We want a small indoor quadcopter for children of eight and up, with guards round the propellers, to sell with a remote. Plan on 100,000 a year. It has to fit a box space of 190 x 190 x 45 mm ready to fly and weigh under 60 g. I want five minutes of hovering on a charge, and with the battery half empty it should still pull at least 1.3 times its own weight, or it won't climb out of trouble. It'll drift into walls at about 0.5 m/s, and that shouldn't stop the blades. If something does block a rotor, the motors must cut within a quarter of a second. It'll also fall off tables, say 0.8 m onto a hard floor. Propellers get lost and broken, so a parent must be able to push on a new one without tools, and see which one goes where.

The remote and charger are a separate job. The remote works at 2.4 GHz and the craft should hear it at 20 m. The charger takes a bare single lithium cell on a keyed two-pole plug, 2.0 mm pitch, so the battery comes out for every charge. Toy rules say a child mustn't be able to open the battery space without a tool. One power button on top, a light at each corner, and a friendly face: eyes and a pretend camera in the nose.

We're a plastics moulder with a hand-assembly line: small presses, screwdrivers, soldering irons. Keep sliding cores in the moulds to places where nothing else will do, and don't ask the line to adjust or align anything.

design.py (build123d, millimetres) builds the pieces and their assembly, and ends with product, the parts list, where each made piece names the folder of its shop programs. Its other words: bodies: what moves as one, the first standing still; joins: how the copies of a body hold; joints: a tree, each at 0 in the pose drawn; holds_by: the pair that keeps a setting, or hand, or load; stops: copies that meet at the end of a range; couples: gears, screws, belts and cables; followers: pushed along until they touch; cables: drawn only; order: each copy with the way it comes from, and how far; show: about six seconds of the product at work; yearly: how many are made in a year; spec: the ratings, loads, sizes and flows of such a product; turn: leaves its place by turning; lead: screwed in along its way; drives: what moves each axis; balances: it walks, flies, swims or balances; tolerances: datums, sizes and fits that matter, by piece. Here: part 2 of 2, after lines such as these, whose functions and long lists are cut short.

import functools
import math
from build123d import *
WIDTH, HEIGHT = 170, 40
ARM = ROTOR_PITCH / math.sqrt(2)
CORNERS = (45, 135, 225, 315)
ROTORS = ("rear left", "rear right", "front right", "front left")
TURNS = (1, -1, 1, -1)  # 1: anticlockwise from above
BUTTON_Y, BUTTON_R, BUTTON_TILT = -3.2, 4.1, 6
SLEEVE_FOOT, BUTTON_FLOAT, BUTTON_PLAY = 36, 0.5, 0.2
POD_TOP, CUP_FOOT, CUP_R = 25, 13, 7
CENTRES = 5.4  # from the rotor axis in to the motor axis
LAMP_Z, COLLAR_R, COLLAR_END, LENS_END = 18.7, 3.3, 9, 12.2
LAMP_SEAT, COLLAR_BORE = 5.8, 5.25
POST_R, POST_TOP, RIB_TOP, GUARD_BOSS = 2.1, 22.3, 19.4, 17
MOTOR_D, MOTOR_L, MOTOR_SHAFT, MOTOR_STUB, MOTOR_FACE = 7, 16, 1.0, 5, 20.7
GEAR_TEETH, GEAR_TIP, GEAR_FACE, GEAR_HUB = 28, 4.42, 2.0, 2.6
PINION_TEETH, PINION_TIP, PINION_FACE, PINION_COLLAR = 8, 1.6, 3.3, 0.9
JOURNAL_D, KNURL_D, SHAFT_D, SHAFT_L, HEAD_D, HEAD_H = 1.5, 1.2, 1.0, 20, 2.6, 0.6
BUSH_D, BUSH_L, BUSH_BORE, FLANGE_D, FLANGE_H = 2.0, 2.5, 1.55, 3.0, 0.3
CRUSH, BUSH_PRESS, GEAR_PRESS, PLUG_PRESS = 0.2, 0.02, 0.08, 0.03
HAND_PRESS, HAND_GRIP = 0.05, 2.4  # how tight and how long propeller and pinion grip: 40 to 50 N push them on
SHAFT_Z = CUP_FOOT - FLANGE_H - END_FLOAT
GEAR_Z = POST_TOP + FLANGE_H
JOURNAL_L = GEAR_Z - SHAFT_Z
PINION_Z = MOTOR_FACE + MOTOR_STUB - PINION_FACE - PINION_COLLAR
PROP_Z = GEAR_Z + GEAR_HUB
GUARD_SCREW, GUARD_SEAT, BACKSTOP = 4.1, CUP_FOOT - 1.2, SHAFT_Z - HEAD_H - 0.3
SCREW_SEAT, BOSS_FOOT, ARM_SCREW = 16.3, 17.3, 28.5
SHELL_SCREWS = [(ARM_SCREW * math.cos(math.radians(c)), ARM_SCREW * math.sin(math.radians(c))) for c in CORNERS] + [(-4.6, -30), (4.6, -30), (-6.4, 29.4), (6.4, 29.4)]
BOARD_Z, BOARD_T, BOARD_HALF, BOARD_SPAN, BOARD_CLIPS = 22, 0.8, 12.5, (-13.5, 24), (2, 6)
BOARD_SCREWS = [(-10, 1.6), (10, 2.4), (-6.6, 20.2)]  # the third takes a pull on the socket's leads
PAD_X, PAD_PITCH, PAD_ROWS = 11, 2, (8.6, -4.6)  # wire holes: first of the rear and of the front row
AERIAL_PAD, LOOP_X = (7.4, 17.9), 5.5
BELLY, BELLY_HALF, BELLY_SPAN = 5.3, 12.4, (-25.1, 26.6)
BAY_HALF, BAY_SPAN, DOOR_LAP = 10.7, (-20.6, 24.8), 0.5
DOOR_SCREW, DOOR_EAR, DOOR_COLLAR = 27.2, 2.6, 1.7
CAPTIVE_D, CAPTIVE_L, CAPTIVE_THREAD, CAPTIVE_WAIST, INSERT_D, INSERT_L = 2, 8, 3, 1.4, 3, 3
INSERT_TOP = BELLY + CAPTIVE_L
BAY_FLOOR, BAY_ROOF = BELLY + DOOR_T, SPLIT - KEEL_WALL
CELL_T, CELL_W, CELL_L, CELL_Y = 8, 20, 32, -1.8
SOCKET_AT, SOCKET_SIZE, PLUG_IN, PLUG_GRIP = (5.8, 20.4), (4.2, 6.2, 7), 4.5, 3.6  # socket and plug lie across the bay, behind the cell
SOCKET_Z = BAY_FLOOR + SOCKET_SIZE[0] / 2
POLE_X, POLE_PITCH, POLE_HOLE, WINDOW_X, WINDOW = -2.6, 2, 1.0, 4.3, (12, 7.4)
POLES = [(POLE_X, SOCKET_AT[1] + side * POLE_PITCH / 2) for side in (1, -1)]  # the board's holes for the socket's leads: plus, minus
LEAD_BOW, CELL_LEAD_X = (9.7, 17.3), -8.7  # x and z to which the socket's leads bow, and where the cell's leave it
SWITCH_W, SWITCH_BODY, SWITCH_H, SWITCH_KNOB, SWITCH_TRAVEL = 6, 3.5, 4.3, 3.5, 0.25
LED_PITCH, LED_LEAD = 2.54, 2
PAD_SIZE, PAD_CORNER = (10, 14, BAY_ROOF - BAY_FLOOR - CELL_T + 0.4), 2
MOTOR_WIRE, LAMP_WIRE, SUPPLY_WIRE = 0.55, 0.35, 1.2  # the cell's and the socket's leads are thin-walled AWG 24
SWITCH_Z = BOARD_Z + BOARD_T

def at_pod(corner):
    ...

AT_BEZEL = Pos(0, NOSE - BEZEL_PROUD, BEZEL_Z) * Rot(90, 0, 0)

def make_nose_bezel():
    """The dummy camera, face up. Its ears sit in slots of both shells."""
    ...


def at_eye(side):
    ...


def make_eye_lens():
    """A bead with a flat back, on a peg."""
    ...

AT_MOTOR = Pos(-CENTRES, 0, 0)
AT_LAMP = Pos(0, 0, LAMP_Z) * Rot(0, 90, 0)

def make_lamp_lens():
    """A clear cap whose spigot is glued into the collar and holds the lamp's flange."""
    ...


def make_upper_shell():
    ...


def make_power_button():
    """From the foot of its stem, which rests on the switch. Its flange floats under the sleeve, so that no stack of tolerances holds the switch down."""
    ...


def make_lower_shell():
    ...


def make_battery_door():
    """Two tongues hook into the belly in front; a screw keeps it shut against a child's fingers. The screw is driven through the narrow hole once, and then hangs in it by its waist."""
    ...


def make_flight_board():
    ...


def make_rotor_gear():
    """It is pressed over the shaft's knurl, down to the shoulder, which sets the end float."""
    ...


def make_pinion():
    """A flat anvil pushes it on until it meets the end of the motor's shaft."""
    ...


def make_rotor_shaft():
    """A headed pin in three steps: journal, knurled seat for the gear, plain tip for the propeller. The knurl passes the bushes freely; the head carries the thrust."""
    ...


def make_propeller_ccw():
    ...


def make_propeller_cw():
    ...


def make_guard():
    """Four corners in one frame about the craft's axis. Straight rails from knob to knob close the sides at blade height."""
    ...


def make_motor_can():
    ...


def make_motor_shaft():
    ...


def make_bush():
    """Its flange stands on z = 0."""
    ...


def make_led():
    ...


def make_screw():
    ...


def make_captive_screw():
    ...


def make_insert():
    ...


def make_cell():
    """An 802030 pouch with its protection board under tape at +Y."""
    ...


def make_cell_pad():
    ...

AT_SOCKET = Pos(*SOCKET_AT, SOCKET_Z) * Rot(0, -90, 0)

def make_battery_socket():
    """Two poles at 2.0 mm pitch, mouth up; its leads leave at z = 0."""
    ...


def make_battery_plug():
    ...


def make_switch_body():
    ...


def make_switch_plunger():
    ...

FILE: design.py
if __name__ == "__main__":
    pods = [at_pod(corner) for corner in CORNERS]
    flip = Rot(180, 0, 0)
    can, motor_shaft, pinion, gear, shaft = make_motor_can(), make_motor_shaft(), make_pinion(), make_rotor_gear(), make_rotor_shaft()
    bush = make_bush()
    ccw, cw, guard, lens, led, eye, screw = make_propeller_ccw(), make_propeller_cw(), make_guard(), make_lamp_lens(), make_led(), make_eye_lens(), make_screw()
    assembly = Compound(children=[
        Location() * make_upper_shell(),  # Upper shell-1
        Location() * make_lower_shell(),  # Lower shell-1
        Pos(0, 0, BELLY) * make_battery_door(),  # Battery door-1
        AT_BEZEL * make_nose_bezel(),  # Nose bezel-1
        Pos(0, BUTTON_Y, SWITCH_Z + SWITCH_H) * make_power_button(),  # Power button-1
        *[at_eye(side) * eye for side in (1, -1)],  # Eye lens
        Location() * guard,  # Guard-1
        *[pod * AT_LAMP * Pos(0, 0, COLLAR_END) * lens for pod in pods],  # Lamp lens
        *[pod * AT_LAMP * Pos(0, 0, LAMP_SEAT) * led for pod in pods],  # LED
        *[pod * AT_MOTOR * Pos(0, 0, MOTOR_FACE) * can for pod in pods],  # Motor can
        *[pod * AT_MOTOR * Pos(0, 0, MOTOR_FACE) * motor_shaft for pod in pods],  # Motor shaft
        *[pod * AT_MOTOR * Pos(0, 0, PINION_Z) * Rot(0, 0, 180 / PINION_TEETH) * pinion for pod in pods],  # Pinion
        *[pod * end * bush for end in (Pos(0, 0, CUP_FOOT) * flip, Pos(0, 0, POST_TOP)) for pod in pods],  # Bush
        *[pod * Pos(0, 0, SHAFT_Z) * shaft for pod in pods],  # Rotor shaft
        *[pod * Pos(0, 0, GEAR_Z) * gear for pod in pods],  # Rotor gear
        *[pod * Pos(0, 0, PROP_Z) * Rot(0, 0, 90) * ccw for pod in pods[::2]],  # Propeller CCW
        *[pod * Pos(0, 0, PROP_Z) * Rot(0, 0, 90) * cw for pod in pods[1::2]],  # Propeller CW
        Pos(0, 0, BOARD_Z) * make_flight_board(),  # Flight board-1
        Pos(0, BUTTON_Y, SWITCH_Z) * make_switch_body(),  # Switch body-1
        Pos(0, BUTTON_Y, SWITCH_Z) * make_switch_plunger(),  # Switch plunger-1
        Pos(0, CELL_Y, BAY_FLOOR) * make_cell(),  # Battery-1
        Pos(0, CELL_Y - 2, BAY_ROOF - PAD_SIZE[2]) * make_cell_pad(),  # Cell pad-1
        AT_SOCKET * make_battery_socket(),  # Battery socket-1
        AT_SOCKET * Pos(0, 0, SOCKET_SIZE[2]) * make_battery_plug(),  # Battery plug-1
        *[Pos(x, y, SCREW_SEAT) * flip * screw for x, y in SHELL_SCREWS],  # Shell screw
        *[Pos(x, y, BOARD_Z) * flip * screw for x, y in BOARD_SCREWS],  # Board screw
        *[pod * Pos(GUARD_SCREW, 0, GUARD_SEAT) * flip * screw for pod in pods],  # Guard screw
        Pos(0, DOOR_SCREW, INSERT_TOP) * make_insert(),  # Door insert-1
        Pos(0, DOOR_SCREW, BELLY) * flip * make_captive_screw(),  # Door screw-1
    ])


# ---- Wiring

def point(at, *xyz):
    return [round(v, 3) for v in (at * Pos(*xyz)).position]


def cable(d, finish, corners):
    """A wire on the frame along straight runs between corners, each turned on a radius of a little over three diameters."""
    corners = [Vector(*c) for c in corners]
    ways = [(b - a).normalized() for a, b in zip(corners, corners[1:])]
    through = [(corners[0], ways[0])]
    for corner, come, go in zip(corners[1:], ways, ways[1:]):
        reach = max(3.15 * d * math.tan(math.radians(come.get_angle(go)) / 2), 0.4)
        through += [(corner - come * reach, come), (corner + go * reach, go)]
    through.append((corners[-1], ways[-1]))
    return {"d": d, "finish": finish, "through": [["frame", [round(v, 3) for v in p], [round(v, 4) for v in way]] for p, way in through]}


def wire_pad(k, place):
    """x and y of a hole of rotor k's row on the board, from the middle outward: motor +, motor -, lamp +, lamp -."""
    side, rear = (1, -1, -1, 1)[k], k < 2
    return side * PAD_X, PAD_ROWS[0] + place * PAD_PITCH if rear else PAD_ROWS[1] - place * PAD_PITCH


def service_loop(k, place, entry):
    """From the arm's root in under the board, and back out to its land. The slack lets the board be lifted 15 mm clear of the shell's rim, where the leads are soldered on its open side."""
    (x, y), (_, lane, z) = wire_pad(k, place), entry
    turn = math.copysign(LOOP_X, x)
    return [(turn, lane, z), (turn, y, z), (x, y, z), (x, y, BOARD_Z)]


def arm_wires(k):
    """The motor's leads turn under the can and rise to the port; the lamp's lie on web and ribs. They pass the arm's boss on opposite sides, where a dab of hot melt holds them while the shells close."""
    pod, hand = at_pod(CORNERS[k]), -TURNS[k]
    boss, cap, wires = ARM_SCREW - ARM, MOTOR_FACE - MOTOR_L + 0.4, []
    for place, (y, z, colour) in enumerate(zip((0.7, -0.1), (17.9, 18.55), ("red", "blue") if TURNS[k] > 0 else ("white", "black"))):
        run = [(1.4 - CENTRES, y, cap), (1.4 - CENTRES, y, 2.5), (-3.82 - CENTRES, y, 2.5), (-3.9 - CENTRES, y, z), (boss + 9, y, z), (boss + 3, 2.15, z), (boss - 6, 2.15, z)]
        run = [point(pod, x, hand * b, h) for x, b, h in run]
        wires.append(cable(MOTOR_WIRE, f"{colour} pvc", run + service_loop(k, place, run[-1])))
    for place, (side, z, colour) in enumerate(((1, 19.3, "yellow"), (-1, 19.9, "green")), 2):
        lap = [(LAMP_SEAT - LED_LEAD, LED_PITCH / 2, LAMP_Z), (2.9, LED_PITCH / 2, LAMP_Z), (1, 2.8, 19.7), *[(x - CENTRES, b, 19.9) for x, b in ((1.6, 3.9), (-1.4, 3.9), (-3.2, 2.4), (-4.1, 0.8), (-8, 0.6))]]
        run = [*[(x, side * b, h) for x, b, h in lap], (boss + 9, -0.6, max(z, 19.5)), (boss + 3, -1.95, z), (boss - 6, -1.95, z)]
        run = [point(pod, x, hand * b, h) for x, b, h in run]
        wires.append(cable(LAMP_WIRE, f"{colour} pvc", run + service_loop(k, place, run[-1])))
    return wires


def supply_wires():
    """The cell's own leads into its plug, and the socket's flying leads, which let the pair come out of the bay to be joined and parted in the hands.
    These are soldered through the board, where a dab of neutral-cure silicone keeps them from flexing at the joint."""
    (far, high), plug_end, wires = LEAD_BOW, SOCKET_AT[0] - SOCKET_SIZE[2] - PLUG_GRIP, []
    for (x, y), side, colour in zip(POLES, (1, -1), ("red", "black")):
        cell_end = (CELL_LEAD_X, CELL_Y + CELL_L / 2, BAY_FLOOR + CELL_T / 2 + side * POLE_PITCH / 2)
        for run in ([cell_end, (CELL_LEAD_X, y, SOCKET_Z), (plug_end, y, SOCKET_Z)],
                    [(SOCKET_AT[0], y, SOCKET_Z), (far, y, SOCKET_Z), (far, y, high), (x, y, high), (x, y, BOARD_Z)]):
            wires.append(cable(SUPPLY_WIRE, f"{colour} silicone", run))
    return wires


def aerial():
    """A quarter wave of wire in the tail; its far end is open."""
    return cable(LAMP_WIRE, "black pvc", [(*AERIAL_PAD, BOARD_Z), *[(x, y, 18.6) for x, y in (AERIAL_PAD, (11, 24.5), (2, 26), (2, 31.8), (-3.4, 32))]])


# ---- The product

ALL = range(1, 5)
PROPELLERS = ("Propeller CCW-1", "Propeller CW-1", "Propeller CCW-2", "Propeller CW-2")
UP, DOWN = [0, 0, 1], [0, 0, -1]
OUTWARD = [point(Rot(0, 0, corner), 1, 0, 0) for corner in CORNERS]


def copies(piece, numbers=ALL):
    return [f"{piece}-{n}" for n in numbers]


def spin(turns, seconds):
    return {"move": {f"{name} rotor": 360 * way * n for name, way, n in zip(ROTORS, TURNS, turns)}, "seconds": seconds, "steady": True}


YELLOW, BLACK = "#f7e22c plastic", "#202022 plastic"
MOTOR = "coreless motor 7 x 16, shaft 1, 3.7 V, 70000 rpm"  # two run clockwise (red and blue leads), two anticlockwise (white and black); one name
SWITCH = "tactile switch 6 x 6 x 4.3, surface mount, 1.6 N"
SCREW = {"bought": "TAPPING 1.4x5"}

product = {
    "name": "Toy quadcopter with propeller guards",
    "yearly": 100000,
    "pieces": {
        "Upper shell": {"folder": "upper_shell", "material": "ABS", "finish": YELLOW},
        "Lower shell": {"folder": "lower_shell", "material": "ABS", "finish": YELLOW},
        "Battery door": {"folder": "battery_door", "material": "ABS", "finish": YELLOW},
        "Nose bezel": {"folder": "nose_bezel", "material": "ABS", "finish": BLACK},
        "Power button": {"folder": "power_button", "material": "ABS", "finish": YELLOW},
        "Eye lens": {"folder": "eye_lens", "material": "PC", "finish": "#77787a plastic"},
        "Guard": {"folder": "guard", "material": "PP", "finish": BLACK},
        "Lamp lens": {"folder": "lamp_lens", "material": "PC", "finish": "clear"},
        "Pinion": {"folder": "pinion", "material": "PA6", "finish": "#ecd874 plastic"},
        "Rotor shaft": {"folder": "rotor_shaft", "material": "stainless steel 420", "finish": "stainless steel"},
        "Rotor gear": {"folder": "rotor_gear", "material": "acetal (POM)", "finish": "white plastic"},
        "Propeller CCW": {"folder": "propeller_ccw", "material": "PP", "finish": BLACK},
        "Propeller CW": {"folder": "propeller_cw", "material": "PP", "finish": BLACK},
        "Flight board": {"folder": "flight_board", "material": "FR4", "finish": "green"},
        "Cell pad": {"folder": "cell_pad", "material": "foam", "finish": "black foam"},
        "LED": {"bought": "LED 3 mm, white, 2.8 V 20 mA, pre-wired", "material": "epoxy", "finish": "clear", "grams": 0.08},
        "Bush": {"bought": "flanged bush for a 1.5 shaft, 2 x 2.5, flange 3 x 0.3, lead-free bronze, oiled", "material": "phosphor bronze", "finish": "bronze", "grams": 0.04},
        "Motor can": {"bought": MOTOR, "material": "steel, nickel plated", "finish": "nickel", "grams": 2.7},
        "Motor shaft": {"bought": MOTOR, "material": "stainless steel", "finish": "steel", "grams": 0.15},
        "Switch body": {"bought": SWITCH, "material": "pa6", "finish": "black plastic", "grams": 0.25},
        "Switch plunger": {"bought": SWITCH, "material": "pom", "finish": "grey plastic", "grams": 0.025},
        "Battery": {"bought": "lithium polymer pouch cell 802030, 3.7 V, 340 mAh, 25 C, with protection board", "material": "foil pouch, lithium polymer", "finish": "silver foil", "grams": 9.7},
        "Battery socket": {"bought": "wire socket, 2 poles, 2.0 mm pitch, keyed, solid pins, 9 A", "material": "pa6", "finish": "white plastic", "grams": 0.2},
        "Battery plug": {"bought": "wire plug, 2 poles, 2.0 mm pitch, keyed, solid pins, 9 A", "material": "pa6", "finish": "white plastic", "grams": 0.15},
        "Shell screw": SCREW, "Board screw": SCREW, "Guard screw": SCREW,
        "Door screw": {"bought": "captive pan head screw M2 x 8, cross recess, thread 3, waist 1.4", "material": "steel, zinc plated", "finish": "zinc steel", "grams": 0.24,
                       "threads": [{"male": True, "d": CAPTIVE_D, "pitch": 0.4, "from": [0, 0, CAPTIVE_THREAD - CAPTIVE_L], "to": [0, 0, -CAPTIVE_L]}]},
        "Door insert": {"bought": "INSERT M2x3"},
    },
    "bodies": {
        "frame": ["Upper shell-1"],
        **{f"{name} rotor": [f"Rotor shaft-{n}", f"Rotor gear-{n}", prop] for n, name, prop in zip(ALL, ROTORS, PROPELLERS)},
        **{f"{name} armature": [f"Motor shaft-{n}", f"Pinion-{n}"] for n, name in zip(ALL, ROTORS)},
        "button": ["Power button-1"],
        "plunger": ["Switch plunger-1"],
    },
    "joins": [
        *[[copy, "Upper shell-1", "press"] for copy in (*copies("Bush", range(1, 9)), *copies("Motor can"))],
        *[[copy, "Upper shell-1", "glue"] for copy in (*copies("Lamp lens"), *copies("Eye lens", (1, 2)))],
        *[[f"Pinion-{n}", f"Motor shaft-{n}", "press"] for n in ALL],
        *[[f"Rotor gear-{n}", f"Rotor shaft-{n}", "press"] for n in ALL],
        *[[prop, f"Rotor shaft-{n}", "press"] for n, prop in zip(ALL, PROPELLERS)],
        ["Switch body-1", "Flight board-1", "solder"],
        ["Door insert-1", "Lower shell-1", "press"],  # heat-set
        ["Battery plug-1", "Battery socket-1", "press"],  # its sprung contacts hold it, and fingers pull it out at each charge
        ["Cell pad-1", "Lower shell-1", "glue"],  # self-adhesive; the cell squeezes it by a third
    ],
    "joints": [
        # In flight each rotor rises by END_FLOAT, until the shaft's head bears on the lower bush
        *[{"name": f"{name} rotor", "type": "hinge", "on": "frame", "moves": f"{name} rotor", "at": point(at_pod(c), 0, 0, GEAR_Z), "axis": UP} for name, c in zip(ROTORS, CORNERS)],
        *[{"name": f"{name} motor", "type": "hinge", "on": "frame", "moves": f"{name} armature", "at": point(at_pod(c), -CENTRES, 0, MOTOR_FACE), "axis": UP} for name, c in zip(ROTORS, CORNERS)],
        # The button lies loose on the plunger, and the switch's own dome pushes both back.
        {"name": "power button", "type": "slide", "on": "frame", "moves": "button", "at": [0, BUTTON_Y, SWITCH_Z + SWITCH_H], "axis": DOWN, "range": [-BUTTON_FLOAT, SWITCH_TRAVEL],
         "holds_by": "hand"},
        {"name": "switch", "type": "slide", "on": "frame", "moves": "plunger", "at": [0, BUTTON_Y, SWITCH_Z + SWITCH_H], "axis": DOWN, "range": [0, SWITCH_TRAVEL]},
    ],
    "followers": [{"joint": "switch", "between": ["Switch plunger-1", "Power button-1"], "toward": -1}],
    "stops": [
        {"joint": "power button", "at": -BUTTON_FLOAT, "between": ["Power button-1", "Upper shell-1"]},
        {"joint": "power button", "at": SWITCH_TRAVEL, "between": ["Power button-1", "Switch plunger-1"]},
        {"joint": "switch", "at": SWITCH_TRAVEL, "between": ["Switch plunger-1", "Switch body-1"]},
    ],
    "couples": [{"follows": f"{name} motor", "drive": f"{name} rotor", "ratio": -GEAR_TEETH / PINION_TEETH, "between": [f"Pinion-{n}", f"Rotor gear-{n}"]} for n, name in zip(ALL, ROTORS)],
    # 0.5 mN m/A x 3.5 x 0.85, less 0.1 A of friction: 1.4 mN m at 1.05 A and 2 at 1.45 A; 12,500 rpm at full throttle, 10,000 in a hover.
    # Full thrust is 1.6 times the weight on a full cell, and 1.4 times on a half empty one.
    "drives": [{"joint": f"{name} rotor", "by": [f"Motor can-{n}", f"Motor shaft-{n}"], "rated": 0.0014, "peak": 0.002, "speed": 75000, "brake": False} for n, name in zip(ALL, ROTORS)],
    "balances": True,
    # The pins of the pressed bores are trimmed at try-out, so that every piece of a lot is tight, also warm and damp. The knurl is gauged over its crests.
    "tolerances": {
        **{piece: {"features": [{"at": [(SHAFT_D - HAND_PRESS) / 2, 0, z], "size": [-0.04, 0.02]}]}
           for piece, z in (("Propeller CCW", 6), ("Propeller CW", 6), ("Pinion", 3))},
        "Rotor gear": {"features": [{"at": [(KNURL_D - GEAR_PRESS) / 2, 0, GEAR_HUB / 2], "size": [-0.03, 0.035]}]},
        "Rotor shaft": {"features": [{"at": [KNURL_D / 2, 0, JOURNAL_L + GEAR_HUB / 2], "size": [-0.02, 0.03]}]},
        "Upper shell": {"features": [{"at": point(at_pod(c), (BUSH_D - BUSH_PRESS) / 2, 0, z), "size": [-0.055, 0.01]}
                                     for c in CORNERS for z in (CUP_FOOT + BUSH_L / 2, POST_TOP - BUSH_L / 2)]},
    },
    # Rails: VBAT, 3.7 V, 3.25 A in a hover and 5.9 A at full throttle, from the cell through its protection board, AWG 24 leads, plug, socket, its AWG 24 leads to J9, and shunt R10; +3V0, 3.0 V and 40 mA, from regulator U4.
    # Motors 1 to 4: VBAT and low-side MOSFETs Q1 to Q4 (5 A each; a motor takes 1.45 A at full throttle and 3.9 A blocked), on J1 to J4, by two 0.55 mm leads each.
    # Amplifier U5 gives U1 the shunt's current. U1 ramps the motors up so that it stays under 7 A (the cell bears 8.5, the plug 9),
    # and stops all four when it stands over what the throttle asks for 0.1 s, by 1 A or, below 70 % on-time, by 2 A times the square of the on-time:
    # a blocked rotor has then put 1.4 J into its motor.
    # Lamps 1 to 4: VBAT through a resistor each and MOSFET Q5, on J5 to J8, by two 0.35 mm wires each.
    # Gyro and accelerometer U2 (I2C) and radio U3 (aerial on J10) sit on the board with controller U1. There are no brakes or encoders.
    # Power button SW1 carries only the enable current of U4, which U1 holds on after a press of one second. Another such press drops the rail, and resistors pull all gates low,
    # which stops the motors. A knock on the button is too short for either.
    "cables": [*[wire for k in range(4) for wire in arm_wires(k)], *supply_wires(), aerial()],
    "order": [
        {"put": ["Upper shell-1"]},
        {"put": copies("Bush"), "from": DOWN, "travel": 16},
        {"put": copies("Bush", range(5, 9)), "from": UP, "travel": 8},
        # The lamps' wires are laid through the pods while these are still empty.
        *[{"put": [f"{piece}-{n}"], "from": way, "travel": 10} for n, way in zip(ALL, OUTWARD) for piece in ("LED", "Lamp lens")],
        *[step for n in ALL for step in (
            {"group": f"motor {n}", "steps": [{"put": [f"Motor can-{n}", f"Motor shaft-{n}"]}, {"put": [f"Pinion-{n}"], "from": UP, "travel": 6}]},
            {"put": [f"@motor {n}"], "from": UP, "travel": 24})],
        {"put": copies("Rotor shaft"), "from": DOWN, "travel": 35},
        {"put": copies("Rotor gear"), "from": UP, "travel": 12},  # the shaft's head stands on an anvil
        {"put": copies("Eye lens", (1, 2)), "from": UP, "travel": 8},
        {"put": ["Power button-1"], "from": DOWN, "travel": 26},
        {"group": "board", "steps": [{"put": ["Flight board-1"]}, {"put": ["Switch body-1", "Switch plunger-1"], "from": UP, "travel": 6}]},
        {"put": ["@board"], "from": DOWN, "travel": 15},
        {"put": copies("Board screw", (1, 2, 3)), "from": DOWN, "travel": 12},
        {"put": ["Nose bezel-1"], "from": DOWN, "travel": 8},
        {"group": "belly", "steps": [{"put": ["Lower shell-1"]}, {"put": ["Door insert-1"], "from": UP, "travel": 8}]},
        {"put": ["@belly"], "from": DOWN, "travel": 20},  # the socket, which hangs on the board's leads, is fed through its window
        {"put": copies("Shell screw", range(1, 9)), "from": DOWN, "travel": 16},
        {"put": ["Guard-1"], "from": DOWN, "travel": 15},
        {"put": copies("Guard screw"), "from": DOWN, "travel": 8},
        {"put": list(PROPELLERS), "from": UP, "travel": 10},
        {"put": ["Cell pad-1"], "from": DOWN, "travel": 10},
        {"put": ["Battery-1"], "from": DOWN, "travel": 10},
        # The plug comes on the cell's leads. It is joined to the socket outside the bay, and the pair is tucked in with the cell.
        {"group": "supply", "steps": [{"put": ["Battery socket-1"]}, {"put": ["Battery plug-1"], "from": [-1, 0, 0], "travel": 6}]},
        {"put": ["@supply"], "from": DOWN, "travel": 10},
        {"put": ["Battery door-1"], "turn": {"at": [0, BAY_SPAN[0] - DOOR_LAP - 0.7, BAY_FLOOR], "axis": [1, 0, 0], "angle": -12}, "path": [[0, 1.6, -0.34], [0, 0, -10]]},
        {"put": ["Door screw-1"], "from": DOWN, "travel": 10, "lead": 0.4, "at": [0, DOOR_SCREW, BELLY]},  # its thread is driven through the door's narrow hole
    ],
    "show": [{"move": {"power button": SWITCH_TRAVEL}, "seconds": 1}, {"move": {"power button": 0}, "seconds": 0.3}, {"light": True, "seconds": 0.4},
             spin((1, 1, 1, 1), 1), spin((5, 5, 5, 5), 1.6), spin((9, 8, 9, 8), 1.2), spin((13, 12, 12, 11), 1.2)],
    "spec": {"size": [WIDTH, WIDTH, HEIGHT], "grams": 57, "volts": 3.7, "watts": 12, "run_hours": 0.089, "use": "toy"},
}
